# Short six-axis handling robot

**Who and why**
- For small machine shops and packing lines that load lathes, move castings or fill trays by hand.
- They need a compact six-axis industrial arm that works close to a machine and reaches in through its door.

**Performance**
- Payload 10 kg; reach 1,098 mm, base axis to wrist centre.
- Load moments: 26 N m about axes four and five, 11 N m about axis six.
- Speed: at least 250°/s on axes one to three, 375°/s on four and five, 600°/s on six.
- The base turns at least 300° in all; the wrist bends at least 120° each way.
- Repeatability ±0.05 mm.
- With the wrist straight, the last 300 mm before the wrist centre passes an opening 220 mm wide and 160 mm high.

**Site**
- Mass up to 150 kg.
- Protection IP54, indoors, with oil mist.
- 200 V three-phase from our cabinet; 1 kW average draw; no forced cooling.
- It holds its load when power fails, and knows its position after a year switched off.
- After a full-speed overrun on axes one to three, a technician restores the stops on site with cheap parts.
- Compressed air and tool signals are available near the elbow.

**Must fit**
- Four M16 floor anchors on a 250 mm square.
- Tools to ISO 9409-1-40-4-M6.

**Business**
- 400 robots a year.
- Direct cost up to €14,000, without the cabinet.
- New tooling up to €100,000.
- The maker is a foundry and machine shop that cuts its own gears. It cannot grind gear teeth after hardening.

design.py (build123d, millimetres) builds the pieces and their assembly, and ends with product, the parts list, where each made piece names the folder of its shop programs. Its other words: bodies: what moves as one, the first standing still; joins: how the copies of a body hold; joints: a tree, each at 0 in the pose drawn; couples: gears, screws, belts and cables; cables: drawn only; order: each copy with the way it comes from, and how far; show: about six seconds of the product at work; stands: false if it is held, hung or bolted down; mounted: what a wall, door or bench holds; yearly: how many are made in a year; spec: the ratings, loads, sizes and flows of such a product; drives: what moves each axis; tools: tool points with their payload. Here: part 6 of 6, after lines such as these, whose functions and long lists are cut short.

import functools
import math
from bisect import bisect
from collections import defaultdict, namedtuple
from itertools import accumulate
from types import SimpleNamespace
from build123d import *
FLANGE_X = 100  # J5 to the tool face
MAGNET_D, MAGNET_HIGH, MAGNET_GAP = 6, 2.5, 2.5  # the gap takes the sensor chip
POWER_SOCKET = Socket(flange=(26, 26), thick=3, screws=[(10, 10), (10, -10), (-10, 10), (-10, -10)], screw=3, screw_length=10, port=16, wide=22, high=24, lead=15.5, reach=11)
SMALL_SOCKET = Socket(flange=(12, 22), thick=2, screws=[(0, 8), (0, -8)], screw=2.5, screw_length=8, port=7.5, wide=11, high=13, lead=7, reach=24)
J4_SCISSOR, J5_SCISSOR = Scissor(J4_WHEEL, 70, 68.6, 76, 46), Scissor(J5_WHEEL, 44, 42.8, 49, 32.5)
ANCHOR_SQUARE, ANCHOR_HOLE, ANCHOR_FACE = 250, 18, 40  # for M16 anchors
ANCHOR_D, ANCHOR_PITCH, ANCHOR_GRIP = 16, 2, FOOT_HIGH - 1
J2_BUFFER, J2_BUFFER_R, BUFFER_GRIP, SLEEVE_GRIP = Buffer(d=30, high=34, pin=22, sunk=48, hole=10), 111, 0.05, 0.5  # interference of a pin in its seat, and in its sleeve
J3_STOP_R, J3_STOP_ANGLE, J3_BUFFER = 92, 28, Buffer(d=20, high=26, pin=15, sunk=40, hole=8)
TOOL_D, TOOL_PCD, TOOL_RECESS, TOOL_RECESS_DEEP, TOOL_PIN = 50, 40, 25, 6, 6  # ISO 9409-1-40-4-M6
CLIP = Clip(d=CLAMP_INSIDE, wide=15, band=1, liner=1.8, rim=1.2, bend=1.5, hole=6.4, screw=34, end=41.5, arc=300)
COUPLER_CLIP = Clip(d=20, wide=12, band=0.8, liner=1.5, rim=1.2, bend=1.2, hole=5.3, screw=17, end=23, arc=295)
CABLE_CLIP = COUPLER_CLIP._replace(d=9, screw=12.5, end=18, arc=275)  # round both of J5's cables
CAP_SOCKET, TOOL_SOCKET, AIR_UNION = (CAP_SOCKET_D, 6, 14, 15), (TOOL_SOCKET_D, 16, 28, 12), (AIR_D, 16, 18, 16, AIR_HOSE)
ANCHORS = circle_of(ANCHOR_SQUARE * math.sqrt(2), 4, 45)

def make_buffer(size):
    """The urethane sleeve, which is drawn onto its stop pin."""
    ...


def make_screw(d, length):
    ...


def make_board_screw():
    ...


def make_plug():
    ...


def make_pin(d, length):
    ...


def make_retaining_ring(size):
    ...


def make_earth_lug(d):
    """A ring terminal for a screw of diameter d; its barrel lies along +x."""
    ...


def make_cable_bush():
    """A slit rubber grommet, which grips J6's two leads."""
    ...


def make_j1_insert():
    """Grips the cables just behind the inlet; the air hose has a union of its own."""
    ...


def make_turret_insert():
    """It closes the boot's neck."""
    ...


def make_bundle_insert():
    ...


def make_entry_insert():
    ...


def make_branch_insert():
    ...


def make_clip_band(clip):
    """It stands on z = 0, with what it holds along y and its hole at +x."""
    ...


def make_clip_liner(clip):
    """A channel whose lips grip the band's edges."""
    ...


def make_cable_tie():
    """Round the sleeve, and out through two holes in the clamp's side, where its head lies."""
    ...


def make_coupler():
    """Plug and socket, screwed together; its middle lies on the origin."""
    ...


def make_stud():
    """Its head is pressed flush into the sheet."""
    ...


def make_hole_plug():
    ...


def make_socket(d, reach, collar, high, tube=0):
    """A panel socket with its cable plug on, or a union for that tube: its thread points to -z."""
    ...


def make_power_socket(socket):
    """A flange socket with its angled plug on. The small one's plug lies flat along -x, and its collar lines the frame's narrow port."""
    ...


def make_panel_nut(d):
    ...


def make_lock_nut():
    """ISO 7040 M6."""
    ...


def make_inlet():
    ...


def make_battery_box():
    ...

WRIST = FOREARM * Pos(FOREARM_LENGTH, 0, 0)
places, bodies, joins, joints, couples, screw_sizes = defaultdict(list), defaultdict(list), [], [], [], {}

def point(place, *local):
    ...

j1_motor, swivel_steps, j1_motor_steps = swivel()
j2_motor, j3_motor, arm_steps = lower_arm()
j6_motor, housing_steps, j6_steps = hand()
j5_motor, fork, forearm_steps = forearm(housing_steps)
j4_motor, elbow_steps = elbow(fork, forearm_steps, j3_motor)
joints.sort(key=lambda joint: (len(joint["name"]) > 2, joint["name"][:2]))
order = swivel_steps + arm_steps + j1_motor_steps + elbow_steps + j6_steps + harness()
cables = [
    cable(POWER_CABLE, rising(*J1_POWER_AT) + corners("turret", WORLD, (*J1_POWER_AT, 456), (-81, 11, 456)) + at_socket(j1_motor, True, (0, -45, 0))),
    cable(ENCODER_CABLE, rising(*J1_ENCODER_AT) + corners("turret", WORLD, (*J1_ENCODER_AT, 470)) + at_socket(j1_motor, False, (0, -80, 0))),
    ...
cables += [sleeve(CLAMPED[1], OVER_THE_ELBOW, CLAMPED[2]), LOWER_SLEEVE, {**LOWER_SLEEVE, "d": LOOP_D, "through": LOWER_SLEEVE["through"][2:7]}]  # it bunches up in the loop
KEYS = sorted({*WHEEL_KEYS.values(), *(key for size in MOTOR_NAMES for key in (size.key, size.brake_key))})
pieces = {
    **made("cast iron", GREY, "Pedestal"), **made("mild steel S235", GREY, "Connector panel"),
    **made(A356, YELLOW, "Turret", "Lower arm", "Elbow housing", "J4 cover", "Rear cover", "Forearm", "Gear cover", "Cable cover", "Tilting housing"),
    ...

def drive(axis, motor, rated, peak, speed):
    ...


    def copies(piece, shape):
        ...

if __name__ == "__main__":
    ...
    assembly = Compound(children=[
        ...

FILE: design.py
        *copies("Dowel 4x12", make_pin(4, 12)),  # Dowel 4x12
        *copies("Dowel 5x12", make_pin(5, 12)),  # Dowel 5x12
        *copies("Dowel 6x16", make_pin(6, 16)),  # Dowel 6x16
        *copies("Panel nut M10", make_panel_nut(10)),  # Panel nut M10
        *copies("Panel nut M14", make_panel_nut(14)),  # Panel nut M14
        *copies("Panel nut M20", make_panel_nut(20)),  # Panel nut M20
        *copies("Earth lug M5", make_earth_lug(5)),  # Earth lug M5
        *copies("Earth lug M4", make_earth_lug(4)),  # Earth lug M4
        *copies("Earth lug M2.5", make_earth_lug(2.5)),  # Earth lug M2.5
        *copies("Retaining ring 70", make_retaining_ring(J4_SCISSOR)),  # Retaining ring 70
        *copies("Retaining ring 44", make_retaining_ring(J5_SCISSOR)),  # Retaining ring 44
        *copies("J1 insert", make_j1_insert()),  # J1 insert
        *copies("Turret insert", make_turret_insert()),  # Turret insert
        *copies("Bundle insert", make_bundle_insert()),  # Bundle insert
        *copies("Entry insert", make_entry_insert()),  # Entry insert
        *copies("Branch insert", make_branch_insert()),  # Branch insert
        *copies("Clip band", make_clip_band(CLIP)),  # Clip band
        *copies("Clip liner", make_clip_liner(CLIP)),  # Clip liner
        *copies("Coupler clip band", make_clip_band(COUPLER_CLIP)),  # Coupler clip band
        *copies("Coupler clip liner", make_clip_liner(COUPLER_CLIP)),  # Coupler clip liner
        *copies("Cable clip band", make_clip_band(CABLE_CLIP)),  # Cable clip band
        *copies("Cable clip liner", make_clip_liner(CABLE_CLIP)),  # Cable clip liner
        *copies("Coupler", make_coupler()),  # Coupler
        *copies("Cable tie", make_cable_tie()),  # Cable tie
        *copies("Stud", make_stud()),  # Stud
        *copies("Lock nut", make_lock_nut()),  # Lock nut
        *copies("Cable bush", make_cable_bush()),  # Cable bush
        *copies("Board screw", make_board_screw()),  # Board screw
        *copies("Encoder magnet", make_pin(MAGNET_D, MAGNET_HIGH)),  # Encoder magnet
        *copies("Grease plug", make_plug()),  # Grease plug
        *copies("Hole plug", make_hole_plug()),  # Hole plug
        *copies("J2 buffer", make_buffer(J2_BUFFER)),  # J2 buffer
        *copies("J3 buffer", make_buffer(J3_BUFFER)),  # J3 buffer
        *copies("Encoder socket", make_socket(*CAP_SOCKET)),  # Encoder socket
        *copies("Power socket", make_power_socket(POWER_SOCKET)),  # Power socket
        *copies("Small power socket", make_power_socket(SMALL_SOCKET)),  # Small power socket
        *copies("Tool socket", make_socket(*TOOL_SOCKET)),  # Tool socket
        *copies("Air union", make_socket(*AIR_UNION)),  # Air union
        *copies("Inlet", make_inlet()),  # Inlet
        *copies("Battery box", make_battery_box()),  # Battery box
        *copies("Anchor bolt", make_screw(ANCHOR_D, ANCHOR_GRIP)),  # Anchor bolt
        *copies("Screw M2.5x8", make_screw(2.5, 8)),  # Screw M2.5x8
        *copies("Screw M2.5x12", make_screw(2.5, 12)),  # Screw M2.5x12
        *copies("Screw M2.5x25", make_screw(2.5, 25)),  # Screw M2.5x25
        *copies("Screw M3x10", make_screw(3, 10)),  # Screw M3x10
        *copies("Screw M3x12", make_screw(3, 12)),  # Screw M3x12
        *copies("Screw M3x35", make_screw(3, 35)),  # Screw M3x35
        *copies("Screw M4x5", make_screw(4, 5)),  # Screw M4x5
        *copies("Screw M4x8", make_screw(4, 8)),  # Screw M4x8
        *copies("Screw M4x10", make_screw(4, 10)),  # Screw M4x10
        *copies("Screw M4x12", make_screw(4, 12)),  # Screw M4x12
        *copies("Screw M4x14", make_screw(4, 14)),  # Screw M4x14
        *copies("Screw M4x16", make_screw(4, 16)),  # Screw M4x16
        *copies("Screw M4x20", make_screw(4, 20)),  # Screw M4x20
        *copies("Screw M4x45", make_screw(4, 45)),  # Screw M4x45
        *copies("Screw M5x6", make_screw(5, 6)),  # Screw M5x6
        *copies("Screw M5x8", make_screw(5, 8)),  # Screw M5x8
        *copies("Screw M5x12", make_screw(5, 12)),  # Screw M5x12
        *copies("Screw M5x16", make_screw(5, 16)),  # Screw M5x16
        *copies("Screw M5x20", make_screw(5, 20)),  # Screw M5x20
        *copies("Screw M5x25", make_screw(5, 25)),  # Screw M5x25
        *copies("Screw M5x30", make_screw(5, 30)),  # Screw M5x30
        *copies("Screw M5x50", make_screw(5, 50)),  # Screw M5x50
        *copies("Screw M5x55", make_screw(5, 55)),  # Screw M5x55
        *copies("Screw M6x12", make_screw(6, 12)),  # Screw M6x12
        *copies("Screw M6x20", make_screw(6, 20)),  # Screw M6x20
        *copies("Screw M6x25", make_screw(6, 25)),  # Screw M6x25
        *copies("Screw M6x55", make_screw(6, 55)),  # Screw M6x55
        *copies("Screw M6x65", make_screw(6, 65)),  # Screw M6x65
        *copies("Screw M8x30", make_screw(8, 30)),  # Screw M8x30
        *copies("Screw M8x35", make_screw(8, 35)),  # Screw M8x35
        *copies("Screw M8x55", make_screw(8, 55)),  # Screw M8x55
        *copies("Screw M8x65", make_screw(8, 65)),  # Screw M8x65
        *copies("Screw M10x55", make_screw(10, 55)),  # Screw M10x55
        *copies("Screw M10x65", make_screw(10, 65)),  # Screw M10x65
        *copies("Screw M10x75", make_screw(10, 75)),  # Screw M10x75
        *copies("Screw M12x30", make_screw(12, 30)),  # Screw M12x30
    ])

product = {
    "name": "Six-axis handling robot, 10 kg, short arm",
    "yearly": 400,
    "pieces": pieces,
    "bodies": {"base": bodies["base"], **bodies},
    "joins": joins,
    "joints": joints,
    "couples": sorted(couples, key=lambda couple: couple["follows"][:2]),
    "drives": [drive("J1", j1_motor, 490, 1200, 290), drive("J2", j2_motor, 410, 1020, 280), drive("J3", j3_motor, 167, 410, 315),
               drive("J4", j4_motor, 55, 95, 420), drive("J5", j5_motor, 44, 65, 420), drive("J6", j6_motor, 16, 34, 720)],
    "tools": [{"on": "Tool flange-1", "at": point(WRIST, FLANGE_X, 0, 0), "payload_kg": 10}],
    "cables": cables,
    "order": order,
    "show": [
        {"move": {"J1": -50, "J2": 55, "J3": -15, "J5": 58, "J6": 90}, "seconds": 1.3},
        {"move": {"J2": 25, "J3": -10, "J5": 83}, "seconds": 0.7},
        {"move": {"J1": 15, "J2": 10, "J3": -20, "J4": 180, "J5": 60, "J6": -90}, "seconds": 1.2},
        {"move": {"J1": 125, "J2": 60, "J3": -25, "J4": 0, "J5": 63, "J6": -270}, "seconds": 1.5},
        {"move": {"J1": 0, "J2": 0, "J3": 0, "J4": 0, "J5": 0, "J6": 0}, "seconds": 1.4}],
    "stands": False,
    "mounted": ["Pedestal-1", *(f"Anchor bolt-{k + 1}" for k in range(len(ANCHORS)))],
    "spec": {"grams": 130000, "volts": 200, "watts": 1000, "ip": 54, "mates": [["Tool flange-1", f"PCD {TOOL_PCD}"], ["Pedestal-1", f"holes {ANCHOR_SQUARE}"]],
             "loads": [{"joint": axis, "newton_metres": moment} for axis, moment in (("J4", 26), ("J5", 26), ("J6", 11))]},
}
